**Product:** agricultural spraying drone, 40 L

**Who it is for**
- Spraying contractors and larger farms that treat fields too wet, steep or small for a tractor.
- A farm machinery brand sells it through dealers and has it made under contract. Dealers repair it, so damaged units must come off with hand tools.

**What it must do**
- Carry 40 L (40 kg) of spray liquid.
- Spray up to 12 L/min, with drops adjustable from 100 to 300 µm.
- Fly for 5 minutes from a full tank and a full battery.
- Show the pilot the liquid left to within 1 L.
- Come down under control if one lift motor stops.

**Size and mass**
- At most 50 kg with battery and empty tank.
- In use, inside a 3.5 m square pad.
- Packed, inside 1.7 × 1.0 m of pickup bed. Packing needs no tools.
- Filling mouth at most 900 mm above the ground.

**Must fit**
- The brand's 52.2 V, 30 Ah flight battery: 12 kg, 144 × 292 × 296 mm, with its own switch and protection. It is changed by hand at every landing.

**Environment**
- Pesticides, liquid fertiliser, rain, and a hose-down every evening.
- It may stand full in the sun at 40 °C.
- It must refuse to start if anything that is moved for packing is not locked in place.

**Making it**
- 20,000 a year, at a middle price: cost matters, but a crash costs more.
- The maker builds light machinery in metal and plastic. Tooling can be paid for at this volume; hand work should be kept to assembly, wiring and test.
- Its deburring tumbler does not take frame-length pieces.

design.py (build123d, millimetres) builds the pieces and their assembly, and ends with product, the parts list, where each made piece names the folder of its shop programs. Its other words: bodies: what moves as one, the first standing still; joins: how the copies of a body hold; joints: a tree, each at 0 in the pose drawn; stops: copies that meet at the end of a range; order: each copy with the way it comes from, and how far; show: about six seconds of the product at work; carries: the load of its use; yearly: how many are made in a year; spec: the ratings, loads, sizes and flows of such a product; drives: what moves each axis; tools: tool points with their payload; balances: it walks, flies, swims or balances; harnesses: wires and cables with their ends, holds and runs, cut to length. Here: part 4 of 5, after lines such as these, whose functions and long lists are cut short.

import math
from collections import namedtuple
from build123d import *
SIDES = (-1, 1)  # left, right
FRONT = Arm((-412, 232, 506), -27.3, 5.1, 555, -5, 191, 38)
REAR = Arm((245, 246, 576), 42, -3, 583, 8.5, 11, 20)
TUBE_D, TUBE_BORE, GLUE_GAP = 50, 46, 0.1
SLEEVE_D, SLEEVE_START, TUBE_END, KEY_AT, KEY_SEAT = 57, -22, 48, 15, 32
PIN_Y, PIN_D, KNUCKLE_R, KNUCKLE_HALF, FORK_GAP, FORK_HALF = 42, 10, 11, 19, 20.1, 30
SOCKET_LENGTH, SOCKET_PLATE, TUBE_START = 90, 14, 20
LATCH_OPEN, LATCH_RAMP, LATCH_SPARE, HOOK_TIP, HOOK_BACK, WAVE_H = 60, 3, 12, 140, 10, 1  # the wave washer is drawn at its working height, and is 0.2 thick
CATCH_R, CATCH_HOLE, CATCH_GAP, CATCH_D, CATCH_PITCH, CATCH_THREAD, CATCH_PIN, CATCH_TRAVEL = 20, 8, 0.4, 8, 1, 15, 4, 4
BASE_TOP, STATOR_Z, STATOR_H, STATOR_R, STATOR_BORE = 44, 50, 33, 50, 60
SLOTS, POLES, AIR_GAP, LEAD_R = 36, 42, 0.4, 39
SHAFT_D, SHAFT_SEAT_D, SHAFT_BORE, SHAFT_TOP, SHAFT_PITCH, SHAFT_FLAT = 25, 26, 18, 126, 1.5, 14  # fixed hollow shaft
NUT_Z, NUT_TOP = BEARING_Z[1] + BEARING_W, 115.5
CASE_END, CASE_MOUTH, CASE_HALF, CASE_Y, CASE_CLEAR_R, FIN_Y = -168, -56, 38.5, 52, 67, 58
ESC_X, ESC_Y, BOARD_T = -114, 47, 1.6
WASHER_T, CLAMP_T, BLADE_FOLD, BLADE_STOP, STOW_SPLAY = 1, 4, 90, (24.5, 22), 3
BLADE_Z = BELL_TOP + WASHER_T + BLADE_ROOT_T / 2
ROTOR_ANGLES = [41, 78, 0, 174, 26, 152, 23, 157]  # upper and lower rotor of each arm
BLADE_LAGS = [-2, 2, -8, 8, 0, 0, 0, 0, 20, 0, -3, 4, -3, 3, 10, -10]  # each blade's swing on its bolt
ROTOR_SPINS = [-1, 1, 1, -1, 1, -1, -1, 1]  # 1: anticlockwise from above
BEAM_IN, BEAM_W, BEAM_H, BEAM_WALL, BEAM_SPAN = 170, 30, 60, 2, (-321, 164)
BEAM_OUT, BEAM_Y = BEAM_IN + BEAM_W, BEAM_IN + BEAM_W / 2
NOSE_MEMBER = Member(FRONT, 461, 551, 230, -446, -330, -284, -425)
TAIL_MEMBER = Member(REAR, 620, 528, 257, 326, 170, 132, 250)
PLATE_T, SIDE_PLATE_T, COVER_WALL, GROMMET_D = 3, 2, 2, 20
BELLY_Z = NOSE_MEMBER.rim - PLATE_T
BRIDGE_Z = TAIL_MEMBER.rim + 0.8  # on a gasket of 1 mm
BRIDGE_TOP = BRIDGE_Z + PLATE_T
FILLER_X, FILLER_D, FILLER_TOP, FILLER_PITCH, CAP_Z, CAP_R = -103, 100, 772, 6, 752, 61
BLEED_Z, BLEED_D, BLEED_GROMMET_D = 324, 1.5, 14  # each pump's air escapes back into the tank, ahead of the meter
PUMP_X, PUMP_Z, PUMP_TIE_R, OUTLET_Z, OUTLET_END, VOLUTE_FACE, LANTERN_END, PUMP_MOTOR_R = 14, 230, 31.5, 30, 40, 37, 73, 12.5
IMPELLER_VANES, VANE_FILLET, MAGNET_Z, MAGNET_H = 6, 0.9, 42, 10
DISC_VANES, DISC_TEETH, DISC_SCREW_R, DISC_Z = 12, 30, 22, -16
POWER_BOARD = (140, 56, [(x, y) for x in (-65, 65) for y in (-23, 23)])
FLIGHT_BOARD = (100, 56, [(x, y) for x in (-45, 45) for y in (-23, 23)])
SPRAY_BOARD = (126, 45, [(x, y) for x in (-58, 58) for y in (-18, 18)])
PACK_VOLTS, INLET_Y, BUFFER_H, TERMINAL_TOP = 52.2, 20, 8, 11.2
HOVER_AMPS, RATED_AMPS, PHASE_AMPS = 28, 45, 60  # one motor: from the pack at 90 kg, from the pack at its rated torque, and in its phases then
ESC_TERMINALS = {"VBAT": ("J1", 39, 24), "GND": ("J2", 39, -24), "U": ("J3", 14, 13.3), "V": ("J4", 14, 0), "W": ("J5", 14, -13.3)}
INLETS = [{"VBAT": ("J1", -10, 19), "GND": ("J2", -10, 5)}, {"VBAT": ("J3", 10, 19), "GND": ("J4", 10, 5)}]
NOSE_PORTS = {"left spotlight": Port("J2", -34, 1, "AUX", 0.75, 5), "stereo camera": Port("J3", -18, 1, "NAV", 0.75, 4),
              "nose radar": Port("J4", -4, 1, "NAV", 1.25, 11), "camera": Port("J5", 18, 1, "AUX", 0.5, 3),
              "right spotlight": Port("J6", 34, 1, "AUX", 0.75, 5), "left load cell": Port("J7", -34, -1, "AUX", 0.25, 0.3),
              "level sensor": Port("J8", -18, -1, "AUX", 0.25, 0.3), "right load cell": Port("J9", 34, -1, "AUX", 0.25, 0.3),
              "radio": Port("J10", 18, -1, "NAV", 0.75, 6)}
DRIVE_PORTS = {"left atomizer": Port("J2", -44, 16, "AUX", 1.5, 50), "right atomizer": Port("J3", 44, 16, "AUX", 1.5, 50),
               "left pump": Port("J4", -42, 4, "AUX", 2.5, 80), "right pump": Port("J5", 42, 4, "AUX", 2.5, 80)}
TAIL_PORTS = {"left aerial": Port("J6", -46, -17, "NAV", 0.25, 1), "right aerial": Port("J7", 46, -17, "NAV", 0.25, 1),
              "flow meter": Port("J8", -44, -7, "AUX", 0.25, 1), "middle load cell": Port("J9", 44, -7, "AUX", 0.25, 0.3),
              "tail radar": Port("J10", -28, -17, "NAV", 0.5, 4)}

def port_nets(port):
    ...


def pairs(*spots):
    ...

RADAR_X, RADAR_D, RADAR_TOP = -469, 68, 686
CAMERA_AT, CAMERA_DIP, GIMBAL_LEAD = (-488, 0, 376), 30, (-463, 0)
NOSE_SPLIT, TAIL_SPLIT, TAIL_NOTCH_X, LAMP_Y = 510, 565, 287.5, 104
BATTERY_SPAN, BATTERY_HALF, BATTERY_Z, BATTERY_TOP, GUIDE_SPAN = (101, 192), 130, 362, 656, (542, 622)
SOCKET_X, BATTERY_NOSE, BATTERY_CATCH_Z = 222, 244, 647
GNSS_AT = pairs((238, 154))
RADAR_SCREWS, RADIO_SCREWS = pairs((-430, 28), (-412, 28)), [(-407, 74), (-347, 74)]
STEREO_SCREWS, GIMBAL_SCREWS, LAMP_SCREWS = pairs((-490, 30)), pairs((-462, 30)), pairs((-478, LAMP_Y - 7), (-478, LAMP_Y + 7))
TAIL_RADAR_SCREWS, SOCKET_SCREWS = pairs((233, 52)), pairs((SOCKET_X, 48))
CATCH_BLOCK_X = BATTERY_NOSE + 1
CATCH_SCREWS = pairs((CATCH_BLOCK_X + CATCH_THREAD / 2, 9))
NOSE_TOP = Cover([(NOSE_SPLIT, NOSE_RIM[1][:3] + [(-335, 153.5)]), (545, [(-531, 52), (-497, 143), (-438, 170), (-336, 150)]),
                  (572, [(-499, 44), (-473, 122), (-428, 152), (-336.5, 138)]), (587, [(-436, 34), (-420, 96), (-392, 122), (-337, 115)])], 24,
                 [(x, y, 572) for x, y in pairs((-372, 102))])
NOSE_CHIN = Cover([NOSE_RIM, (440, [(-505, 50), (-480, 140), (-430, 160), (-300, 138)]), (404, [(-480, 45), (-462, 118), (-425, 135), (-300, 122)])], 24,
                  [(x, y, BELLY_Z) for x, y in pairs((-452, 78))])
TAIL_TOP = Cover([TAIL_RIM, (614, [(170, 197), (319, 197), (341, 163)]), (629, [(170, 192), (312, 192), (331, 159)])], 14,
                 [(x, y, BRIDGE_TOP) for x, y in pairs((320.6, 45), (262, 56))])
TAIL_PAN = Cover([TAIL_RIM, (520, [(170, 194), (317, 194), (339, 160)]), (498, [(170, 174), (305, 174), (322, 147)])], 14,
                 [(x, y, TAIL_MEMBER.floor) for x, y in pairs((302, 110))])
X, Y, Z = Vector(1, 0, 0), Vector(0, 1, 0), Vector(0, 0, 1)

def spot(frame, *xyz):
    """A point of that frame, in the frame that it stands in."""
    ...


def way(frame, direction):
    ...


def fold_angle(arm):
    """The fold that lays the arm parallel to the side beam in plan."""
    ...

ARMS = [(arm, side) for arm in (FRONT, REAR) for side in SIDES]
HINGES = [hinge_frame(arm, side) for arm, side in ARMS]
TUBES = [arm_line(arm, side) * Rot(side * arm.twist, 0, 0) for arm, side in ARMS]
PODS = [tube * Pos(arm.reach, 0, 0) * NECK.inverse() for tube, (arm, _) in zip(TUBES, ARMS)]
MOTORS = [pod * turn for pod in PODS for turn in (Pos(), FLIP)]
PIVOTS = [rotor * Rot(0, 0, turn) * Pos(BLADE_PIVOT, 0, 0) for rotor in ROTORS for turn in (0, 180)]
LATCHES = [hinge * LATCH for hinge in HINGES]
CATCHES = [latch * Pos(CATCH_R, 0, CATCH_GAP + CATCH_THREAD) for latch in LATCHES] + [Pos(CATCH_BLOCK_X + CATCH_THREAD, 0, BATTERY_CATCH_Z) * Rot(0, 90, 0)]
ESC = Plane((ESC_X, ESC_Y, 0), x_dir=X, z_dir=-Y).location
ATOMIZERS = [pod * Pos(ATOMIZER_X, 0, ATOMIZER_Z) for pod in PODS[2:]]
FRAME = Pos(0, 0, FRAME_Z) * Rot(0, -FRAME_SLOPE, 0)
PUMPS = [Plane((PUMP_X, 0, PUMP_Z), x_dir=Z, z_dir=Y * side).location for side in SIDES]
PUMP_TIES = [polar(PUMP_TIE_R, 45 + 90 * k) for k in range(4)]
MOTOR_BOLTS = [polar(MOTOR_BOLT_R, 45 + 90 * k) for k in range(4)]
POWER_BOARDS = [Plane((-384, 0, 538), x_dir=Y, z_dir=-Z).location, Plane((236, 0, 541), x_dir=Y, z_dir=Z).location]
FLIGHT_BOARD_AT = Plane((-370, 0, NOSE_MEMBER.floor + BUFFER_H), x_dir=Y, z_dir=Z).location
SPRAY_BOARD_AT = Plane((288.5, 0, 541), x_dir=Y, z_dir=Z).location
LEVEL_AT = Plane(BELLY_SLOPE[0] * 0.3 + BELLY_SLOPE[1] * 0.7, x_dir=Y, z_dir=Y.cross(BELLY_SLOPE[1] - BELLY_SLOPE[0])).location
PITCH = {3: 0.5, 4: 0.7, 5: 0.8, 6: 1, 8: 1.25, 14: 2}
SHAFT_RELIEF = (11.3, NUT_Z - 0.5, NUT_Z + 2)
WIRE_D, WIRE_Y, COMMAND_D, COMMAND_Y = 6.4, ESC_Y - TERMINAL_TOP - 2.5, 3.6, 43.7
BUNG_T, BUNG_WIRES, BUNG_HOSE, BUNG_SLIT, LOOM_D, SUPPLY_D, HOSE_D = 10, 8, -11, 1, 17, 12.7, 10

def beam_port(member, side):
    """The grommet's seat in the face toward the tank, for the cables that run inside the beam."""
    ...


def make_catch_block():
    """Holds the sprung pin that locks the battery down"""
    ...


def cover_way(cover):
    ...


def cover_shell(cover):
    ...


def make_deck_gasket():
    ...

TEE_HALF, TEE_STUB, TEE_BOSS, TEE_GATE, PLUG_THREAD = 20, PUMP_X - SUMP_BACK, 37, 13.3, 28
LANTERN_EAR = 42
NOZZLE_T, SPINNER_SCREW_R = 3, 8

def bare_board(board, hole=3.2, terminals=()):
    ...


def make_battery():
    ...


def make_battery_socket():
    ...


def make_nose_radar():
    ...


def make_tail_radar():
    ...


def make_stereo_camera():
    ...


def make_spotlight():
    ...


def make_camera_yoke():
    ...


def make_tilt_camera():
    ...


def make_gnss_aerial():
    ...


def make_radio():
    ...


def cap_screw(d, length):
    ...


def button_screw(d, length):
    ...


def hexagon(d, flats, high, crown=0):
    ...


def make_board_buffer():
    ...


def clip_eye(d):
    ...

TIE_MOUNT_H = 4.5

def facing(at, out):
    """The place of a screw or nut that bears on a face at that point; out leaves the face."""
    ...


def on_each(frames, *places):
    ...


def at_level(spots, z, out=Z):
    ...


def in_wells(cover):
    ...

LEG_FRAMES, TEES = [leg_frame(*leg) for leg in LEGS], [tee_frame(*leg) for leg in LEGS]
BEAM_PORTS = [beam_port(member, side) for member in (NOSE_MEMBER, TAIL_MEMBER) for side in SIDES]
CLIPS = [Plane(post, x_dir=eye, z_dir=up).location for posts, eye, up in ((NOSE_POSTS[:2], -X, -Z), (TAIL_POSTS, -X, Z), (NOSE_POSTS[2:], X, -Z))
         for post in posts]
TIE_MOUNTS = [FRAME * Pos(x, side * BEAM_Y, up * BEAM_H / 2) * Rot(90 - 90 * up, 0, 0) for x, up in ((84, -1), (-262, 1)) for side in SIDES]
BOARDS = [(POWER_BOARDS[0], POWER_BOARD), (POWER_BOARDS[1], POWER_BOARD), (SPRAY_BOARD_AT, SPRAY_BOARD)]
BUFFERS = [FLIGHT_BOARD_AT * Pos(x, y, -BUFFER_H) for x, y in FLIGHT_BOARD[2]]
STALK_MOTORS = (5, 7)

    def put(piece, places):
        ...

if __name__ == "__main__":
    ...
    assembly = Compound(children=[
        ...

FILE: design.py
        *put(hexagon(4, 7, 2 * OUTLET_Z), on_each(PUMPS[1:], *at_level(PUMP_TIES, -OUTLET_Z))),  # Pump tie
        *put(cap_screw(4, 20), on_each(PUMPS, *at_level(PUMP_TIES, LANTERN_EAR))),  # Pump screw

        make_battery(),  # Battery-1
        Pos(SOCKET_X, 0) * make_battery_socket(),  # Battery socket-1
        *put(button_screw(4, 8), at_level(SOCKET_SCREWS, BRIDGE_TOP + 3)),  # Socket screw
        Pos(CATCH_BLOCK_X + CATCH_THREAD / 2, 0, BRIDGE_TOP) * make_catch_block(),  # Catch block-1
        *put(button_screw(4, 10), at_level(CATCH_SCREWS, BRIDGE_Z, -Z)),  # Block screw
        *put(bare_board(POWER_BOARD, terminals=INLETS), POWER_BOARDS),  # Distribution board
        FLIGHT_BOARD_AT * bare_board(FLIGHT_BOARD),  # Avionics board-1
        SPRAY_BOARD_AT * bare_board(SPRAY_BOARD),  # Spray board-1
        *put(button_screw(3, 8), [frame * Pos(x, y, BOARD_T) for frame, board in BOARDS for x, y in board[2]]),  # Board screw
        *put(make_board_buffer(), BUFFERS),  # Board buffer
        *put(button_screw(3, 5), on_each(BUFFERS, Pos(0, 0, BUFFER_H + BOARD_T))),  # Buffer screw
        Pos(RADAR_X, 0) * make_nose_radar(),  # Nose radar-1
        make_radio(),  # Radio-1
        *put(button_screw(4, 10), at_level(RADAR_SCREWS + RADIO_SCREWS, NOSE_MEMBER.floor + 3)),  # Deck screw
        make_tail_radar(),  # Tail radar-1
        *put(button_screw(4, 10), at_level(TAIL_RADAR_SCREWS, TAIL_MEMBER.floor - 3, -Z)),  # Radar screw
        make_stereo_camera(),  # Stereo camera-1
        *put(make_spotlight(), [Pos(0, side * LAMP_Y) for side in SIDES]),  # Spotlight
        *put(button_screw(4, 10), at_level(STEREO_SCREWS + LAMP_SCREWS, BELLY_Z, -Z)),  # Sensor screw
        make_camera_yoke(),  # Camera yoke-1
        Pos(CAMERA_AT) * Rot(0, -CAMERA_DIP, 0) * make_tilt_camera(),  # Tilt camera-1
        *put(button_screw(4, 8), at_level(GIMBAL_SCREWS, BELLY_Z - 3, -Z)),  # Yoke screw
        *put(make_gnss_aerial(), at_level(GNSS_AT, BRIDGE_TOP)),  # Satellite aerial
        *put(hexagon(12, 18, 6), at_level(GNSS_AT, BRIDGE_Z, -Z)),  # Aerial nut
        cover_shell(NOSE_TOP),  # Nose cover-1
        Pos(0, 0, NOSE_MEMBER.floor) * make_deck_gasket(),  # Deck gasket-1
        cover_shell(NOSE_CHIN),  # Chin cover-1
        cover_shell(TAIL_TOP),  # Tail cover-1
        cover_shell(TAIL_PAN),  # Tail pan-1
        *put(button_screw(4, 10), [place for cover in (NOSE_CHIN, NOSE_TOP, TAIL_PAN) for place in in_wells(cover)]),  # Cover screw
        *put(button_screw(4, 12), in_wells(TAIL_TOP)),  # Rim screw
    ])

# ---------------------------------------------------------------- product
A380, AL6061, AL5052, NYLON, POM = "aluminium A380", "aluminium 6061-T6", "aluminium 5052-H32", "PA6-GF30", "acetal (POM)"
BLACK, GRAPHITE, BLACK_PLASTIC, SLATE, GREY = "#1b1c1e paint", "#2f3235 paint", "#17181a plastic", "#3d4247 plastic", "#70767b plastic"
MADE = {
    (A380, GRAPHITE): ["Nose member", "Tail member", "Coaxial mount", "Motor base"],
    (A380, BLACK): ["Front leg socket", "Rear leg socket", "Controller case", "Motor bell", "Pump lantern"],
    (AL6061, BLACK): ["Side beam", "Middle member", "Front hinge root", "Rear hinge root", "Arm socket", "Blade clamp", "Spray stalk", "Stalk sleeve",
                      "Catch block"],
    (AL6061, GRAPHITE): ["Left skid", "Right skid", "Cross brace"],
    (AL6061, "aluminium"): ["Bearing spacer"],
    ("aluminium 6063-T6", BLACK): ["Battery guide"],
    ("aluminium 7075-T6", "aluminium"): ["Motor shaft", "Stalk shaft"],
    ("structural steel S355", "zinc steel"): ["Nut bar"],
    ("free-cutting steel 11SMnPb30", "zinc steel"): ["Magnet carrier"],
    (AL5052, GRAPHITE): ["Side plate", "Belly plate", "Bridge plate"],
    ("stainless steel 420", "blackened steel"): ["Latch lever"],
    ("stainless steel 304", "stainless steel"): ["Disc spring"],
    ("stainless steel 316", "stainless steel"): ["Pump spindle"],
    (NYLON, BLACK_PLASTIC): ["Blade CCW", "Blade CW", "Blade core CCW", "Blade core CW", "Tee cap", "Tee body", "Left atomizer shell",
                             "Right atomizer shell", "Nozzle plate"],
    (NYLON, SLATE): ["Pod cover"],
    (POM, BLACK_PLASTIC): ["Vane disc", "Outer disc", "Disc nut"],
    ("PP-GF30", BLACK_PLASTIC): ["Pump volute", "Pump cup", "Impeller"],
    ("PP", BLACK_PLASTIC): ["Filler cap", "Bleed tee"],
    ("HDPE", "#aab2ba plastic"): ["Tank", "Tank lug"],
    ("HDPE", BLACK_PLASTIC): ["Meter saddle", "Suction tee", "Tank foot", "Pump hanger"],
    ("PC-ABS", GREY): ["Nose cover", "Chin cover", "Tail cover", "Tail pan"],
    ("rubber EPDM", "black rubber"): ["Cap gasket", "Bridge gasket", "Cable bung", "Hose bung", "Shaft cap"],
    ("foam", "black rubber"): ["Seam gasket", "Tube gasket", "Lead gasket", "Deck gasket"],  # closed-cell EPDM
    ("silicone", "grey rubber"): ["Gap pad"],  # filled to 3 W/m K
    ("FR4", "green"): ["Controller board", "Distribution board", "Avionics board", "Spray board"],
}
# Screws into metal carry a thread-locking patch where no lock nut holds them
STANDARD = {
    "ISO7380 M6x45": ["Beam bolt", "Middle bolt"], "ISO7380 M6x40": ["Plate bolt", "Keeper screw"], "ISO7040 M6": ["Beam nut", "Plate nut"],
    "ISO4762 M6x25": ["Root bolt"], "ISO7380 M6x10": ["Latch screw"], "ISO7380 M4x12": ["Tube screw", "Stalk screw", "Rim screw"], "ISO7380 M3x5": ["Buffer screw"],
    "ISO7380 M5x12": ["Belly screw", "Bridge screw", "Base screw"], "ISO4762 M5x16": ["Leg screw"], "ISO4762 M5x40": ["Skid bolt"],
    "ISO7040 M5": ["Leg nut", "Skid nut"], "ISO7040 M8": ["Hinge nut"], "ISO7380 M4x16": ["Case screw", "Side cell screw"], "ISO4762 M4x20": ["Pump screw"],
    "ISO7380 M4x10": ["Key screw", "Pod screw", "Deck screw", "Radar screw", "Sensor screw", "Cover screw", "Clip screw", "Block screw"],
            "ISO7380 M4x8": ["Middle cell screw", "Socket screw", "Yoke screw"],
    "ISO7380 M3x8": ["Atomizer screw", "Lantern screw", "Board screw"], "TAPPING 3.5x16": ["Tee screw"], "TAPPING 3.5x13": ["Meter screw"],
            "TAPPING 2.9x9.5": ["Nozzle screw"], "TAPPING 2.2x6.5": ["Disc screw"],
    "ISO4035 M8x1": ["Catch nut"], "CLINCH M4": ["Clinch nut"], "DIN315 M4": ["Wing nut"], "ISO4035 M12": ["Aerial nut"],
    "BEARING 6805": ["Bearing inner", "Bearing outer"], "ORING 18x2": ["Inlet seal"], "ORING 42x1.5": ["Volute seal"],
}


def thread(d, start, end, male=False, pitch=None):
    return {"male": male, "d": d, "pitch": pitch or PITCH[d], "from": start, "to": end}


def shaft_thread(start, end, male=False):
    return thread(SHAFT_D, (0, 0, start), (0, 0, end), male, SHAFT_PITCH)


def unit(name, material, finish, grams, *threads):
    return {"bought": name, "material": material, "finish": finish, "grams": grams, **({"threads": list(threads)} if threads else {})}


LIFT_MOTOR = "frameless outrunner motor, stator 100 x 33, 48 KV, 52 V 4000 W"
PUMP_MOTOR = "sealed brushless pump motor 50 mm with driver, 52 V 80 W"
DISC_MOTOR = "sealed brushless atomizer motor 24 mm with driver, 52 V 50 W"
GIMBAL = "pilot's camera on a tilting servo gimbal, 12 V 3 W"
CATCH = "index plunger M8x1, pin 4, travel 4, no rest position"
FLOOR_THREAD = (NOSE_MEMBER.rim, NOSE_MEMBER.rim + 9)
PIECES = {
    **{name: {"folder": name.lower().replace(" ", "_"), "material": material, "finish": finish} for (material, finish), names in MADE.items()
       for name in names},
    **{name: {"bought": standard, **({"material": "stainless steel 304", "finish": "blackened steel"} if standard[0] in "DIT" else {})}
       for standard, names in STANDARD.items() for name in names},
    "Red lens": {"folder": "lamp_lens", "material": "PC", "finish": "#ff3b1f plastic"},
    "Green lens": {"folder": "lamp_lens", "material": "PC", "finish": "#2fe89a plastic"},
    **{name: unit(f"carbon fibre tube {TUBE_D} x {TUBE_BORE}, cut to {arm.reach + TUBE_END - TUBE_START} and drilled", "carbon fibre composite",
                  BLACK_PLASTIC, grams)
       for name, arm, grams in (("Front arm tube", FRONT, 272), ("Rear arm tube", REAR, 285))},
    "Stator": unit(LIFT_MOTOR, "laminated silicon steel", "copper", 820),
    "Magnet ring": unit(LIFT_MOTOR, "steel ring with neodymium magnets", GRAPHITE, 430),
    "Shaft nut": unit("self-locking slotted nut GUK M25 x 1.5, nylon insert", "steel", "blackened steel", 34, shaft_thread(NUT_Z, NUT_TOP)),
    "Blade washer": unit("PTFE washer 10.2 x 32 x 1", "PTFE", "white plastic", 1.6),
    "Blade spring": unit("disc spring DIN 2093 C, 20 x 10.2 x 0.5, 254 N, stack of three", "stainless spring steel", "stainless steel", 2.7) | {"flexible": True},
    "Blade bolt": unit("shoulder screw 10 x 25, M8, ISO 7379, 12.9, zinc flake to ISO 10683", "alloy steel 12.9", "zinc steel", 30, thread(8, (0, 0, 0), (0, 0, -13), True)),
    "Hinge pin": unit("shoulder screw 10 x 60, M8, ISO 7379, 12.9, zinc flake to ISO 10683", "alloy steel 12.9", "zinc steel", 51, thread(8, (0, 0, 0), (0, 0, -13), True)),
    "Latch pivot": unit("hardened dowel pin 12 m6 x 24, tapped M6, ISO 8735", "hardened stainless steel 420", "stainless steel", 19,
                        thread(6, (0, 0, 0), (0, 0, 12))),
    "Latch stud": unit("hardened dowel pin 10 m6 x 24, ISO 8734 type C", "hardened stainless steel 420", "stainless steel", 15),
    "Latch spring": unit("wave spring washer 15.6 x 12.8 x 0.2, 20 N", "stainless spring steel", "stainless steel", 0.1) | {"flexible": True},
    "Latch washer": unit("large washer 6.4 x 18 x 1.6, ISO 7093", "stainless steel", "blackened steel", 2.8),
    "Catch body": unit(CATCH, "stainless steel", "blackened steel", 6, thread(CATCH_D, (0, 0, -1), (0, 0, -CATCH_THREAD), True, CATCH_PITCH)),
    "Catch pin": unit(CATCH, "steel pin, blackened, with a pa6 knob", BLACK_PLASTIC, 6),
    "Root pin": unit("slotted spring pin 5 x 20, ISO 8752", "stainless spring steel", "stainless steel", 1.9),
    "Keeper sleeve": unit("knurled round spacer 9 x 30, tapped M6", "aluminium", "aluminium", 3, thread(6, (0, 0, 0), (0, 0, -BEAM_W))),
    "Board buffer": unit("rubber buffer mount 8 x 8 M3, stud 6 mm and tapped hole", "rubber on steel", "black rubber", 1.2,
                         thread(3, (0, 0, 0), (0, 0, -6), True), thread(3, (0, 0, BUFFER_H), (0, 0, BUFFER_H - 4))),
    "Hinge bush": unit("flanged plain bush 10 x 12 x 10, flange 18, plastic", "filled pa6 with solid lubricant", "dark grey plastic", 0.7),
    "Arm sensor": unit("two-wire inductive proximity sensor 6.5 x 18, 12 V, with lead", "stainless steel", "stainless steel", 3.6),
    **{name: unit(f"rubber grommet for a {hole} mm hole, {hole} x {bore}, 3 mm panel", "rubber EPDM", "black rubber", grams) | {"flexible": True}
       for name, hole, bore, grams in (("Grommet", GROMMET_D, 14, 1.8), ("Beam grommet", GROMMET_D, 15, 1.6), ("Bleed grommet", BLEED_GROMMET_D, 8, 1.2))},
    "Hose bush": unit("snap-in hose bush, 10 mm hose in a 20 mm hole", "rubber EPDM", "black rubber", 2.3) | {"flexible": True},
    "Cable clip": unit("nylon P-clip 12.7 mm, M4", "PA6", BLACK_PLASTIC, 0.8),
    "Loom clip": unit("nylon P-clip 17 mm, M4", "PA6", BLACK_PLASTIC, 1.1),
    "Rivet nut": unit("blind rivet nut M4, reduced head, sheet 0.5-3", "stainless steel", "stainless steel", 1.1, thread(4, (0, 0, -5.5), (0, 0, -10))),
    "Bolt sleeve": unit("aluminium spacer 6.4 x 9 x 30", "aluminium", "aluminium", 2.5),
    "Tie mount": unit("self-adhesive cable tie mount 19 x 19", "PA6", BLACK_PLASTIC, 0.8),
    "Rod aerial": unit("rod aerial 2.4 and 5.8 GHz, M25 base with SMA socket", "ASA", BLACK_PLASTIC, 30, shaft_thread(NUT_TOP, SHAFT_TOP + 3)),
    "Drip valve": unit("anti-drip check valve for 10 mm hose, 0.3 bar", "PA6", BLACK_PLASTIC, 3),
    "Atomizer motor": unit(DISC_MOTOR, "aluminium", BLACK, 62, *(thread(3, (0, y, 0), (0, y, 7)) for _, y in pairs((0, SPINNER_SCREW_R)))),
    "Atomizer shaft": unit(DISC_MOTOR, "stainless steel", "stainless steel", 8, thread(4, (0, 0, DISC_Z - 2), (0, 0, -37), True)),
    "Pump motor": unit(PUMP_MOTOR, "aluminium", BLACK, 244, *(thread(3, (0, y, LANTERN_END), (0, y, LANTERN_END + 7)) for _, y in pairs((0, PUMP_MOTOR_R)))),
    "Pump shaft": unit(PUMP_MOTOR, "stainless steel", "stainless steel", 6),
    "Impeller bush": unit("carbon plain bush 4 x 7, cut to 20.7, grooved outside", "resin-impregnated carbon graphite", BLACK_PLASTIC, 1),
    "Impeller magnet": unit("six-pole ring magnet 22 x 10 x 10, neodymium sealed in a PP capsule", "PP", BLACK_PLASTIC, 20),
    "Drive magnet": unit("six-pole ring magnet 38 x 29 x 10", "neodymium", "nickel", 35),
    "Pump tie": unit("hexagon standoff M4 x 60", "stainless steel", "stainless steel", 14, thread(4, (0, 0, 0), (0, 0, 2 * OUTLET_Z))),
    "Vent valve": unit("duckbill valve for a 6 mm hole, lets in 12 L/min of air at 10 mbar", "rubber EPDM", "black rubber", 0.3) | {"flexible": True},
    "Filler strainer": unit("tank basket strainer 92 mm, 30 mesh", "PP", "white plastic", 25),
    "Sump strainer": unit("suction strainer 11.7 x 130, 50 mesh, on an M14 plug with sealing ring", "PP", BLACK_PLASTIC, 8,
                          thread(14, (0, 0, 0), (0, 0, -PLUG_THREAD), True)),
    "Level sensor": unit("optical liquid level sensor, push-in 14.5 mm, 12 V, with sealed M8 socket", "PP", BLACK_PLASTIC, 12),
    "Flow meter": unit("two-channel electromagnetic flow meter with push-in ports, 12 V 1 W", "PP", BLACK_PLASTIC, 180),
    "Load cell": unit("button load cell 50 kg with CAN output, 12 V", "aluminium", "aluminium", 25),
    "Battery": unit("lithium flight battery 14S 52.2 V 30 Ah 1570 Wh with BMS protection, thermistor, fuse and power switch", "PC-ABS", SLATE, 12000),
    "Battery socket": unit("blade socket 60 V 300 A with signal contacts, floating by 1 mm", "PBT", BLACK_PLASTIC, 130),
    "Nose radar": unit("omnidirectional phased-array radar, 12 V 11 W", "ASA", GREY, 380),
    "Tail radar": unit("downward and rearward radar, 12 V 4 W", "ASA", SLATE, 150),
    "Radio": unit("control and video radio module, 12 V 6 W", "aluminium", GRAPHITE, 45),
    "Stereo camera": unit("stereo vision sensor, 12 V 4 W", "aluminium", BLACK, 130,
                          *(thread(4, *((x, y, z) for z in FLOOR_THREAD)) for x, y in STEREO_SCREWS)),
    "Spotlight": unit("LED spotlight 12 V 5 W", "aluminium", "aluminium", 55,
                      *(thread(4, *((LAMP_SCREWS[0][0], side * 7, z) for z in FLOOR_THREAD)) for side in SIDES)),
    "Camera yoke": unit(GIMBAL, "aluminium", BLACK, 70),
    "Tilt camera": unit(GIMBAL, "aluminium", BLACK, 45),
    "Satellite aerial": unit("RTK satellite receiver with aerial and compass, 12 V 1 W, M12 stud", "ASA", GREY, 55, thread(12, (0, 0, 0), (0, 0, -12), True, 1.75)),
}
PIECES["Motor shaft"]["threads"] = PIECES["Stalk shaft"]["threads"] = [shaft_thread(SHAFT_RELIEF[2], SHAFT_TOP, True)]

ARM_NAMES = ["front left", "front right", "rear left", "rear right"]
ROTOR_NAMES = [f"{arm} {level} rotor" for arm in ARM_NAMES for level in ("upper", "lower")]
BLADE_NAMES = [f"{rotor} blade {k}" for rotor in ROTOR_NAMES for k in (1, 2)]
SIDE_NAMES, SKID_NAMES = ["left", "right"], ["Left skid", "Right skid"]


def some(names, k=0, count=1):
    """The k-th lot of count copies of each of the pieces named."""
    return [f"{name}-{k * count + i + 1}" for name in names.split(", ") for i in range(count)]


def one(name, k=0):
    return some(name, k)[0]


def bolt_sleeves(k):
    return some("Bolt sleeve", k, 8) + some("Bolt sleeve", 4 + k, 4) + some("Keeper sleeve", k, 2)


def blade_copy(k, name="Blade"):
    spin = ROTOR_SPINS[k // 2]
    return one(f"{name} CCW" if spin > 0 else f"{name} CW", 2 * ROTOR_SPINS[:k // 2].count(spin) + k % 2)


def by_end(front, rear, k, count=2):
    return one(front if k < count else rear, k % count)


def shaft_copy(m):
    return one("Stalk shaft", STALK_MOTORS.index(m)) if m in STALK_MOTORS else one("Motor shaft", m - sum(other < m for other in STALK_MOTORS))


def step(copies, direction, travel=50, frame=Pos()):
    return {"put": [copies] if isinstance(copies, str) else copies, "from": way(frame, direction), "travel": travel}


def group(name, first, steps, direction, travel, frame=Pos()):
    return [{"group": name, "steps": [{"put": [first]}, *steps]}, step("@" + name, direction, travel, frame)]


def hinge(name, on, frame, at=(0, 0, 0), **more):
    return {"name": name, "type": "hinge", "on": on, "moves": name, "at": spot(frame, *at), "axis": way(frame, Z), **more}


def catch(name, on, k):
    return {"name": name, "type": "slide", "on": on, "moves": name, "at": CATCHES[k].position, "axis": way(CATCHES[k], Z), "range": [0, CATCH_TRAVEL],
            "holds_by": some("Catch body, Catch pin", k)}


def unlatched(k):
    return {f"{ARM_NAMES[k]} catch": CATCH_TRAVEL, f"{ARM_NAMES[k]} latch": LATCH_OPEN}


def stowed(k):
    """Blades laid side by side along the arm; those over the spray stalks point away from it."""
    pose, (arm, side) = {}, ARMS[k]
    for m in (2 * k, 2 * k + 1):
        heading = (0 if arm is REAR and m % 2 else 180) + side * (STOW_SPLAY if arm is REAR else -STOW_SPLAY) + (-BLADE_FOLD if m % 2 else BLADE_FOLD)
        pose[ROTOR_NAMES[m]] = (heading - ROTOR_ANGLES[m] + 180) % 360 - 180
        pose |= {BLADE_NAMES[b]: end * BLADE_FOLD - BLADE_LAGS[b] for b, end in zip((2 * m, 2 * m + 1), SIDES)}
    return pose


bodies = {"frame": ["Nose member-1"], "camera": ["Tilt camera-1"], "battery": ["Battery-1"], "battery catch": ["Catch pin-5"],
          "cap": some("Filler cap, Cap gasket, Vent valve")}
joints = [hinge("camera", "frame", facing(CAMERA_AT, -Y), range=[-CAMERA_DIP, 90 - CAMERA_DIP]),
          catch("battery catch", "frame", 4),
          {"name": "battery", "type": "slide", "on": "frame", "moves": "battery", "at": (TAIL_MEMBER.cheek, 0, GUIDE_SPAN[1]), "axis": Z, "range": [0, 300],
           "comes_out": True, "after": {"battery catch": CATCH_TRAVEL}, "holds_by": ["Catch pin-5", "Battery-1"]},
          {"name": "cap", "type": "screw", "on": "frame", "moves": "cap", "at": (FILLER_X, 0, CAP_Z), "axis": Z, "pitch": FILLER_PITCH, "range": [0, 1260],
           "comes_out": True}]
drives = [{"joint": "camera", "by": some("Camera yoke, Tilt camera"), "rated": 0.1, "peak": 0.2, "speed": 90}]
joins = [[*some("Cap gasket, Filler cap"), "press"], [*some("Suction tee, Tank"), "weld"], [*some("Meter saddle, Tank"), "weld"],
         ["Level sensor-1", "Grommet-5", "press"],
         [*some("Pump hanger, Tank"), "weld"], [*some("Vent valve, Filler cap"), "press"], [*some("Filler strainer, Tank"), "rests"],
         *([copy, "Tank-1", "weld"] for copy in some("Tank foot", 0, 3) + some("Tank lug", 0, 4)),
         [*some("Deck gasket, Nose member"), "glue"], [*some("Bridge gasket, Tail member"), "glue"],
         *([*some("Tank foot, Load cell", k), "rests"] for k in range(3)),
         *([nut, one(plate), "press"] for k, plate in enumerate(("Belly plate", "Bridge plate")) for nut in some("Clinch nut", k, 4)),
         *([one("Rivet nut", k), one("Side beam", k // 2), "crimp"] for k in range(4)),  # upset behind the wall
         *([one("Tie mount", k), one("Side beam", k % 2), "glue"] for k in range(4)),
         *([sleeve, one("Side beam", k), "press"] for k in (0, 1) for sleeve in bolt_sleeves(k))]
stops = [{"joint": "battery", "at": 0, "between": ["Battery-1", "Battery guide-1"]}]

for k, (name, (arm, _)) in enumerate(zip(ARM_NAMES, ARMS)):
    tube, root, fold = by_end("Front arm tube", "Rear arm tube", k), by_end("Front hinge root", "Rear hinge root", k), fold_angle(arm)
    lenses = [by_end("Red lens", "Green lens", m, 4) for m in (2 * k, 2 * k + 1)]
    bung, shafts = by_end("Cable bung", "Hose bung", k), [shaft_copy(m) for m in (2 * k, 2 * k + 1)]
    below = some("Rod aerial", k) if arm is FRONT else (
        some("Spray stalk, Stalk sleeve, Left atomizer shell, Right atomizer shell, Nozzle plate, Drip valve, Atomizer motor", k - 2)
        + some("Atomizer screw, Nozzle screw, Stalk screw", k - 2, 2))
    bodies[f"{name} arm"] = ([tube, bung] + shafts + lenses + below + some("Pod screw, Bearing inner, Gap pad", k, 4) + some("Case screw, Base screw", k, 8)
                             + some("Arm socket, Latch pivot, Latch spring, Latch washer, Latch screw, Tube screw, Tube gasket, Coaxial mount, Shaft cap", k)
                             + some("Hinge bush, Key screw, Controller board, Seam gasket, Lead gasket, Controller case, Pod cover", k, 2)
                             + some("Motor base, Stator, Bearing spacer, Shaft nut", k, 2))
    bodies[f"{name} latch"], bodies[f"{name} catch"] = some("Latch lever, Catch body, Catch nut", k), some("Catch pin", k)
    first = {**stowed(k - 2), f"{ARM_NAMES[k - 2]} arm": fold_angle(FRONT)} if arm is REAR else stowed(k + 2)
    joints += [hinge(f"{name} arm", "frame", HINGES[k], (0, PIN_Y, 0), range=[0, fold], after=first | stowed(k) | unlatched(k),
                     holds_by=some("Latch lever, Latch stud", k)),
               hinge(f"{name} latch", f"{name} arm", LATCHES[k], range=[0, LATCH_OPEN], after={f"{name} catch": CATCH_TRAVEL},
                     holds_by=some("Latch spring, Latch lever", k)),
               catch(f"{name} catch", f"{name} latch", k)]
    stops += [*({"joint": f"{name} arm", "at": at, "between": [one("Arm socket", k), root]} for at in (0, fold)),
              *({"joint": f"{name} latch", "at": at, "between": some("Latch lever, Latch stud", k)} for at in (0, LATCH_OPEN))]
    joins += [[tube, one("Arm socket", k), "glue"], [tube, one("Coaxial mount", k), "glue"], [one("Latch stud", k), root, "press"],
              [one("Arm sensor", k), root, "glue"], [*some("Latch pivot, Arm socket", k), "press"], [one("Tube gasket", k), tube, "press"],
              *([one("Root pin", i), other, "press"] for i in (2 * k, 2 * k + 1) for other in (root, one("Nut bar", i))),
              *([gasket, one("Coaxial mount", k), "glue"] for gasket in some("Lead gasket", k, 2)),
              *([gasket, one("Controller case", 2 * k), "glue"] for gasket in some("Seam gasket", k, 2)),
              *([bush, one("Arm socket", k), "press"] for bush in some("Hinge bush", k, 2)),
              *([copy, one("Controller case", m), "glue"] for m, lens in enumerate(lenses, 2 * k) for copy in (lens, *some("Gap pad", m, 2))),
              [bung, tube, "press"], [one("Shaft cap", k), shafts[0], "press"],
              *([half, gripped, "clamp"] for half in some("Tee cap, Tee body", k) for gripped in (one("Cross brace", k // 2), one(SKID_NAMES[k % 2])))]

for m, name in enumerate(ROTOR_NAMES):
    bodies[name] = some("Motor bell, Magnet ring, Blade clamp", m) + some("Bearing outer, Blade spring, Blade bolt", m, 2) + some("Blade washer", m, 4)
    joints.append(hinge(name, f"{ARM_NAMES[m // 2]} arm", PODS[m // 2], (0, 0, -BLADE_Z if m % 2 else BLADE_Z)))
    drives.append({"joint": name, "by": some("Stator, Magnet ring", m), "rated": 12, "peak": 19, "speed": 15000})  # 0.2 N m/A; 2,500 rpm
    joins += [[*some("Stator, Motor base", m), "glue"], [shaft_copy(m), one("Motor base", m), "press"], [*some("Magnet ring, Motor bell", m), "glue"]]
    for b in (2 * m, 2 * m + 1):
        joins += [[one("Bearing outer", b), one("Motor bell", m), "glue" if b % 2 else "press"],
                  [one("Bearing inner", b), shaft_copy(m), "press"]]  # a push fit, which the shaft nut clamps through the spacer
        bodies[BLADE_NAMES[b]] = [blade_copy(b), blade_copy(b, "Blade core")]
        joins.append([*bodies[BLADE_NAMES[b]], "overmould"])
        joints.append(hinge(BLADE_NAMES[b], name, PIVOTS[b], (0, 0, BLADE_Z), range=[side * BLADE_FOLD - BLADE_LAGS[b] for side in SIDES],
                            holds_by=[one("Blade washer", 2 * b + 1), blade_copy(b)]))

for k, name in enumerate(SIDE_NAMES):
    bodies[f"{name} atomizer"] = some("Atomizer shaft, Vane disc, Outer disc, Disc spring, Disc nut, Wing nut", k) + some("Disc screw", k, 2)
    bodies[f"{name} pump"] = some("Pump shaft, Magnet carrier, Drive magnet", k)
    bodies[f"{name} impeller"] = some("Impeller, Impeller bush, Impeller magnet",
                                      k)
    joints += [hinge(f"{name} atomizer", f"rear {name} arm", ATOMIZERS[k]), hinge(f"{name} pump", "frame", PUMPS[k], (0, 0, LANTERN_END)),
               hinge(f"{name} impeller", "frame", PUMPS[k], (0, 0, MAGNET_Z))]
    drives += [{"joint": f"{name} atomizer", "by": some("Atomizer motor, Atomizer shaft", k), "rated": 0.04, "peak": 0.08, "speed": 60000},
               {"joint": f"{name} pump", "by": some("Pump motor, Pump shaft", k), "rated": 0.065, "peak": 0.13, "speed": 60000}]
    joins += [[*some(pair, k), how] for pair, how in (("Left atomizer shell, Spray stalk", "glue"), ("Right atomizer shell, Spray stalk", "glue"),
              ("Left atomizer shell, Right atomizer shell", "weld"), ("Drip valve, Nozzle plate", "glue"), ("Stalk sleeve, Spray stalk", "glue"),
              ("Bleed tee, Bleed grommet", "press"),
              ("Pump spindle, Pump cup", "press"), ("Impeller bush, Impeller", "press"), ("Impeller magnet, Impeller", "weld"),
                      ("Drive magnet, Magnet carrier", "glue"), ("Magnet carrier, Pump shaft", "press"))]
    joins.append([one("Bleed tee", k), "Flow meter-1", "press"])


def frame_steps():
    steps = [{"put": ["Nose member-1", "Tail member-1", "Middle member-1"]}, step(some("Grommet", 0, 4) + some("Hose bush", 0, 2), Z, 10)]
    steps += [step(one("Beam grommet", k), seat.z_dir, 10) for k, seat in enumerate(BEAM_PORTS)]
    for k, side in enumerate(SIDES):
        out = Y * side
        steps += [step(one("Side beam", k), out), step(bolt_sleeves(k), out), step(one("Battery guide", k), Z, 100), step(some("Beam bolt", k, 8), out),
                  step(some("Beam nut", k, 4) + some("Beam nut", k + 2, 4), -out, 15), step(one("Side plate", k), out),
                  step(some("Middle bolt, Plate bolt", k, 2), out),
                  step(some("Plate nut", k, 2), -out, 15)]
    for k, frame in enumerate(HINGES):
        steps += group(f"root {k + 1}", by_end("Front hinge root", "Rear hinge root", k),
                       [step(some("Latch stud, Arm sensor", k), -Y, 25, frame), step(some("Root pin", k, 2), -X, 15, frame)], X, 60, frame)
        steps += [{"put": some("Nut bar", k, 2), "path": [way(frame, -X) * 8, Z * (100 if k > 1 else -100)]}, step(some("Root bolt", k, 4), X, 45, frame)]
    for k, board in enumerate([*some("Distribution board", 0, 2), "Spray board-1"]):
        steps += [step(board, Z, 100, BOARDS[k][0]), step(some("Board screw", k, 4), Z, 100, BOARDS[k][0])]
    steps += [step(copies, Z) for copies in (some("Board buffer", 0, 4), "Avionics board-1", some("Buffer screw", 0, 4), "Deck gasket-1")]
    on_top = (some("Rivet nut", 0, 4), some("Load cell", 0, 3), some("Side cell screw", 0, 4) + some("Middle cell screw", 0, 2) + some("Tie mount", 1, 2))
    return steps + [step(copies, Z, 30, FRAME) for copies in on_top] + [step(some("Tie mount", 0, 2), -Z, 30, FRAME), step(some("Nose radar, Radio"), Z),
            step(some("Deck screw", 0, 6), Z)]


def leg_steps():
    """The skids are bolted to the belly plate before it closes the nose."""
    steps = [step(some("Clinch nut", 0, 4), Z), step(["Stereo camera-1", *some("Spotlight", 0, 2)], Z), step(some("Sensor screw", 0, 6), -Z)]
    for k, name in enumerate(SKID_NAMES):
        ends = []
        for leg in (k, k + 2):
            frame = LEG_FRAMES[leg]
            ends += [step(by_end("Front leg socket", "Rear leg socket", leg), -Z, 45, frame), step(one("Skid bolt", leg), X, 45, frame),
                     step(one("Skid nut", leg), -X, 12, frame)]
        steps += group(name.lower(), one(name), ends, -Z, 50)
    steps += [step(some("Leg screw", 0, 4), -Z), step(some("Leg nut", 0, 4), Z, 10)]
    return group("landing gear", "Belly plate-1", steps, -Z, 90) + [step(some("Belly screw", 0, 8), -Z), step(some("Leg screw", 1, 4), -Z),
            step(some("Leg nut", 1, 4), Z, 100)]


def brace_steps():
    steps = [step(some("Cross brace", 0, 2), X, 40)]
    for k, frame in enumerate(TEES):
        steps += [step(one("Tee body", k), -Z, 30, frame), step(one("Tee cap", k), Z, 30, frame), step(some("Tee screw", k, 2), Z, 30, frame)]
    return steps


def motor_steps(m):
    """A motor is finished and balanced before it is bolted on."""
    frame = MOTORS[m]
    bell = [step(one("Magnet ring", m), -Z, 60, frame), step(some("Bearing inner, Bearing outer", 2 * m), -Z, 30, frame),
            step(one("Bearing spacer", m), Z, 50, frame),
            step(some("Bearing inner, Bearing outer", 2 * m + 1), Z, 30, frame)]
    motor = ([step(shaft_copy(m), -Z, 130, frame), step(one("Stator", m), Z, 125, frame)] + group(f"bell {m + 1}", one("Motor bell", m), bell, Z, 125, frame)
             + [step(one("Shaft nut", m), Z, 65, frame)])
    screws = [{"put": [screw], "path": [way(frame, Z) * 13, way(frame, (x, y, 0)) / 3]} for screw, (x, y) in zip(some("Base screw", m, 4), MOTOR_BOLTS)]
    return group(f"motor {m + 1}", one("Motor base", m), motor, Z, 30, frame) + screws


def arm_steps(k):
    """Each arm is wired, closed and tested on the bench. Loom and hose lie in the open tube before the bung closes on them."""
    frame, tube = HINGES[k], TUBES[k]
    fittings = [step(one("Tube gasket", k), X, 90, tube), step(by_end("Cable bung", "Hose bung", k), X, 20, tube)]
    steps = group(f"tube {k + 1}", by_end("Front arm tube", "Rear arm tube", k), fittings, -X, 80, tube)
    steps += [step(one("Arm socket", k), -X, 80, tube), step(one("Tube screw", k), Z, 20, frame), step(one("Latch pivot", k), -Y, 20, frame)]
    for i, side in enumerate(SIDES):
        steps += [step(one("Key screw", 2 * k + i), Z * side, 20, tube), step(one("Hinge bush", 2 * k + i), Z * side, 20, frame)]
    steps += motor_steps(2 * k + 1) + motor_steps(2 * k) + case_steps(2 * k) + case_steps(2 * k + 1)
    latch = some("Latch lever, Latch spring, Latch washer, Latch screw, Catch nut", k) + [some("Catch body, Catch pin", k)]
    return (group(f"arm {k + 1}", one("Coaxial mount", k), steps, X, 40, frame)
            + [step(one("Hinge pin", k), Z, 75, frame), step(one("Hinge nut", k), -Z, 15, frame)] + [step(copies, -Y, 25, frame) for copies in latch])


def blade_steps(m):
    washers = some("Blade washer", m, 4)
    blades = [s for b in (2 * m, 2 * m + 1) for s in group(BLADE_NAMES[b], blade_copy(b, "Blade core"), [step(blade_copy(b), Z, 20, MOTORS[m])], Z, 45, MOTORS[m])]
    under, *over = (step(layer, Z, 45, MOTORS[m])
                    for layer in (washers[::2], washers[1::2], one("Blade clamp", m), some("Blade spring", m, 2), some("Blade bolt", m, 2)))
    return [under, *blades, *over]


def case_steps(m):
    """The lugs are screwed on while the board is swung out on its leads; then the case closes on its gaskets."""
    frame = MOTORS[m]
    fittings = [step(by_end("Red lens", "Green lens", m, 4), Y, 30, frame),
                step(some("Gap pad", m, 2) + ([] if m % 2 else some("Seam gasket", m // 2, 2)), -Y, 60, frame)]
    return ([step(copy, Y, 40, frame) for copy in some("Lead gasket, Controller board", m)]
            + group(f"case {m + 1}", one("Controller case", m), fittings, Y, 70, frame)
            + [step(copies, Y, 80, frame) for copies in (some("Case screw", m, 4), one("Pod cover", m), some("Pod screw", m, 2))])


def atomizer_steps(k):
    """Hose and leads are joined before the nozzle plate goes in, and drawn back with it."""
    frame = ATOMIZERS[k]
    nozzle = [step(some("Drip valve, Atomizer motor, Atomizer shaft", k), Z, 45, frame), step(some("Atomizer screw", k, 2), -Z, 40, frame)]
    discs = [step(one("Outer disc", k), -Z, 20, frame), step(some("Disc screw", k, 2), -Z, 20, frame)]
    steps = ([step(one(name, k), Y, 50, frame) for name in ("Spray stalk", "Right atomizer shell")] + [step(one("Stalk sleeve", k), Z, 80, frame)]
             + group(f"nozzle {k + 1}", one("Nozzle plate", k), nozzle, -Z, 40, frame)
             + [step(screw, Y * side, 15, frame) for screw, side in zip(some("Nozzle screw", k, 2), SIDES)]
             + group(f"discs {k + 1}", one("Vane disc", k), discs, -Z, 40, frame) + [step(copy, -Z, 30, frame)
                     for copy in some("Disc spring, Disc nut, Wing nut", k)])
    return (group(f"sprayer {k + 1}", one("Left atomizer shell", k), steps, -Z, 45, frame)
            + [step(screw, Y * side, 15, frame) for screw, side in zip(some("Stalk screw", k, 2), SIDES)])


def tank_steps():
    welded = [step(some("Suction tee, Pump hanger, Meter saddle"), X), step(some("Tank foot", 0, 3), -Z, 15, FRAME)]
    welded += [step(some("Tank lug", k, 2), Y * side) for k, side in enumerate(SIDES)]
    fittings = [step("Sump strainer-1", X, 140), step("Grommet-5", Z, 10, LEVEL_AT), step("Level sensor-1", Z, 30, LEVEL_AT),
                step(some("Bleed grommet", 0, 2), X, 10)]
    meter = group("meter", "Flow meter-1", [step(some("Bleed tee", 0, 2), -Z, 20)], X, 50) + [step(some("Meter screw", 0, 2), X)]
    tank, _ = group("tank", "Tank-1", welded + fittings + meter, Z, 0)
    steps = [tank, {"put": ["@tank"], "path": [(0, 0, 200), (-30, 0, 0), (0, 0, 360)]}, step(some("Pump tie", 0, 4), Y, 120)]
    steps += [step(some("Keeper screw", k, 2), Y * side) for k, side in enumerate(SIDES)]
    for k, frame in enumerate(PUMPS):
        rotor = group(f"impeller {k + 1}", one("Impeller", k), [step(some("Impeller bush, Impeller magnet", k), Z, 25, frame)], -Z, 30,
                      frame) + [step(one("Pump spindle", k), -Z, 40, frame)]
        drive = ([step(some("Pump motor, Pump shaft", k), Z, 30, frame), step(some("Lantern screw", k, 2), -Z, 45, frame)]
                 + group(f"carrier {k + 1}", one("Magnet carrier", k), [step(one("Drive magnet", k), -Z, 20, frame)], -Z, 40, frame))
        steps += ([step(copy, Z, 40, frame) for copy in some("Inlet seal, Pump volute, Volute seal", k)] + group(f"cup {k + 1}", one("Pump cup", k),
                rotor, Z, 40, frame)
                  + group(f"pump drive {k + 1}", one("Pump lantern", k), drive, Z, 40, frame) + [step(some("Pump screw", k, 4), Z, 30, frame)])
    cap, put_on = group("cap", "Filler cap-1", [step("Cap gasket-1", -Z), step("Vent valve-1", Z)], Z, 24)
    return steps + [step("Filler strainer-1", Z, 80), cap, put_on | {"lead": FILLER_PITCH, "at": (FILLER_X, 0, CAP_Z)}]


bridge = [step(some("Clinch nut", 1, 4), -Z), step(["Battery socket-1", *some("Satellite aerial", 0, 2)], Z), step(some("Socket screw", 0, 2), Z),
          step(some("Aerial nut", 0, 2), -Z), step("Catch block-1", Z), step(some("Block screw", 0, 2), -Z)]
order = frame_steps() + [step("Tail radar-1", -Z), step(some("Radar screw", 0, 2), -Z)] + tank_steps() + [s for k in range(4) for s in arm_steps(k)] + [s
        for m in range(8) for s in blade_steps(m)]
order += [step(one("Shaft cap", k), Z, 30, pod) for k, pod in enumerate(PODS)] + [step(one("Rod aerial", k), -Z, 30, PODS[k])
        for k in (0, 1)] + atomizer_steps(0) + atomizer_steps(1)
order += [step(copy, Z, 50, frame) for k, frame in enumerate(CLIPS) for copy in (by_end("Loom clip", "Cable clip", k, 4), one("Clip screw", k))]
order += leg_steps() + brace_steps() + [step("Bridge gasket-1", Z)]
order += group("bridge", "Bridge plate-1", bridge, Z, 50) + [step(some("Bridge screw", 0, 4), Z)]
cover_screws = iter(some("Cover screw", 0, 4) + some("Rim screw", 0, 4) + some("Cover screw", 2, 2))
for name, cover in (("Chin cover", NOSE_CHIN), ("Nose cover", NOSE_TOP), ("Tail cover", TAIL_TOP), ("Tail pan", TAIL_PAN)):
    way_in = {"put": [one(name)], "path": [(0, 0, -8), (90, 0, 0)]} if cover is TAIL_PAN else step(one(name), cover_way(cover), 180)
    order += [way_in, step([next(cover_screws) for _ in cover.wells], cover_way(cover), 60)]
    if cover is NOSE_CHIN:
        order += [step(some("Camera yoke, Tilt camera"), -Z, 80), step(some("Yoke screw", 0, 2), -Z)]
order += [step(some("Catch body, Catch pin", 4), X, 25), step("Battery-1", Z, 320) | {"aside": {"Catch pin-5": X * CATCH_TRAVEL}}]

# ---------------------------------------------------------------- wiring
#   Pumps and atomizers (drivers inside, 5 A in all): 7 A fuse, tail feed, spray board, a fuse for each, their own leads.
# 12 V, 3 A from four converters on the avionics board, a fuse for each: nose radar, both cameras, spotlights, radio, level sensor, two load cells.
#   The flight processor has a fifth, which feeds nothing outside the board.
# 12 V, 0.6 A from the spray board, a fuse for each: tail radar, satellite aerials with their compasses, flow meter, one load cell.
# Each arm sensor reaches an input of the nearer of those two boards through its distribution board; an open arm or latch bars the start.
# The flight bus (CAN, 1 Mbit/s) is one line of 20 m without stubs: avionics board, out and back to each motor, spray board. If it
#   fails, each motor follows its own throttle wire. Both boards have a NAV bus (radars, radio, aerials, battery) and an AUX bus
# (lamps and wet parts) for their own ports, at 250 kbit/s.
POD_TAILS = [135, 150, 150]  # from the bung to a controller: command, GND, VBAT
FRONT_LOOM = [790, 83, 85, *POD_TAILS, 94, 115, *POD_TAILS, 215]
CUT_LENGTHS = {"phase U": [110], "phase V": [130], "phase W": [150], "front left loom": FRONT_LOOM + [305], "front right loom": FRONT_LOOM + [125],
               "loom": [855, 66, 70, *POD_TAILS, 77, 140, *POD_TAILS, 480, 90], "front left sensor": [190], "front right sensor": [200],
               "rear left sensor": [220], "rear right sensor": [210], "tail supply VBAT": [115], "tail supply GND": [105], "nose supply": [875, 78, 83],
               "CAN link": [985], "throttles": [265], "battery signals": [140], "nose feed": [230], "tail feed": [90], "pump": [372, 390],
               "pump hose": [36], "spray hose": [248, 192, 893, 445], "flow meter": [312, 350], "level sensor": [355], "middle load cell": [252, 350],
               "load cell": [49, 260], "aerial": [180], "nose radar": [38], "tail radar": [170], "radio": [70], "spotlight": [140],
               "stereo camera": [135], "stereo video": [145], "camera": [185], "camera video": [190]}
COLOURS = {"VBAT": "red", "GND": "black", "CANH": "yellow", "CANL": "green", "LOCK_L": "white", "LOCK_R": "blue"}
CORE_COLOURS = ["red", "black", "yellow", "green", "white", "blue", "brown", "grey"]
COMMAND_CABLE = {"kind": "5x0.08 cable, twisted pairs", "d": 3.4}
SENSOR_CABLE, PUMP_CABLE = {"kind": "4x0.08 cable, twisted pairs", "d": 3}, {"kind": "4x0.34 cable, twisted pairs", "d": 5.2}
PAIR_CABLE, DISC_CABLE = {"kind": "2x0.08 cable, twisted pair", "d": 2}, {"kind": "4x0.14 cable, twisted pairs", "d": 3.2}
HOSE = {"kind": "black PU hose 10x8, with a spiral against kinking", "d": HOSE_D}  # each "fitting" is a push-in port, or a barb with an ear clamp
harnesses = []


def port(board, ref, **more):
    return {"board": board, "ref": ref, "keyed": "numbered sleeve and socket", **more}


def lead(copy, frame, at, out, by="lead", **more):
    return {"on": copy, "by": by, "at": spot(frame, *at), "out": way(frame, out), **more}


def clip(k):
    return {"by": by_end("Loom clip", "Cable clip", k, 4), "at": spot(CLIPS[k], *clip_eye(LOOM_D if k < 4 else SUPPLY_D)), "along": Y}


def beam_tie(k, outboard, cable):
    mount = TIE_MOUNTS[k]
    return {"tie": one("Tie mount", k), "at": spot(mount, 0, 0, TIE_MOUNT_H + cable["d"] / 2 + 0.1) + Y * (SIDES[k % 2] * outboard), "along": way(mount, X)}


def through_beam(side, up, outboard=0):
    """From the tail's grommet along the inside of the beam to the nose's. outboard: for a cable that lies beside the supply there."""
    nose, tail = (beam_port(member, side) for member in (NOSE_MEMBER, TAIL_MEMBER))
    points = [tail.offset(-6).origin, tail.offset(4).origin, *via(FRAME, *((x, side * (BEAM_Y + outboard), 0) for x in (130, 0, -290))),
              nose.offset(4).origin, nose.offset(-6).origin]
    return [p + Z * up for p in points]


def on_side(side, *points):
    return [Vector(x, side * y, z) for x, y, z in points]


def via(frame, *points):
    return [spot(frame, *p) for p in points]


def harness(name, ends, runs, covers=(), after="@sprayer 2", **more):
    """runs: ends, holds and points in turn; each free length comes from the cut list. covers: by the last stop of a run."""
    lengths, laid = next(iter(cuts) for kind, cuts in CUT_LENGTHS.items() if name.endswith(kind)), []
    for run in runs:
        stops = [item for stop in run[:-1] for item in ([stop, next(lengths, 0)] if isinstance(stop, str) else [stop])] + run[-1:]
        laid.append({"via": stops, "cover": covers[run[-1]]} if run[-1] in covers else stops)
    harnesses.append({"name": name, "after": after, "ends": ends, "runs": laid, **more})


def cores(nets, amps=0.02, far=()):
    """Pin to pin; the first two carry the supply. far: the nets' names at the second end, where they differ."""
    return [[net if net == other else f"{net}>{other}", str(pin), str(pin), CORE_COLOURS[pin - 1], round(amps, 2) if pin < 3 else 0.02]
            for pin, (net, other) in enumerate(zip(nets, far or nets), 1)]


def terminal(board, frame, place, out, **more):
    """A ring lug on top of a screw terminal. frame: the board's."""
    _, x, y = place
    return {"on": board, "by": "ring M5", "at": spot(frame, x, y, TERMINAL_TOP), "row": way(frame, Z), "out": out, **more}


def unit_cable(name, end, points, **more):
    """From a sensor, lamp or pump to its port."""
    board, ports = ("Avionics board-1", NOSE_PORTS) if name in NOSE_PORTS else ("Spray board-1", TAIL_PORTS | DRIVE_PORTS)
    cable, volts = (PUMP_CABLE, PACK_VOLTS) if name in DRIVE_PORTS else (SENSOR_CABLE, 12)
    harness(name, {"unit": end, "port": port(board, ports[name].ref)}, [["unit", *points, "port"]],
            cables=[{**cable, "from": "unit", "to": "port", "cores": cores(port_nets(ports[name]), ports[name].watts / volts)}], **more)


for m, name in enumerate(ROTOR_NAMES):
    frame, board = MOTORS[m], one("Controller board", m)
    for net, x in zip("UVW", (-7.5, 0, 7.5)):
        z = ESC_TERMINALS[net][2]
        harness(f"{name} phase {net}", {"stator": lead(one("Stator", m), frame, (x, LEAD_R, STATOR_Z - 4), -Z),
                                        "lug": terminal(board, frame * ESC, ESC_TERMINALS[net], way(frame, X))},
                [["stator", *via(frame, (x - 7, 39, z + 7), (CASE_MOUTH + 4, WIRE_Y, z)), "lug"]], after=board,
                wires=[[net, "stator.1", "lug.1", "AWG8 silicone black", PHASE_AMPS]])
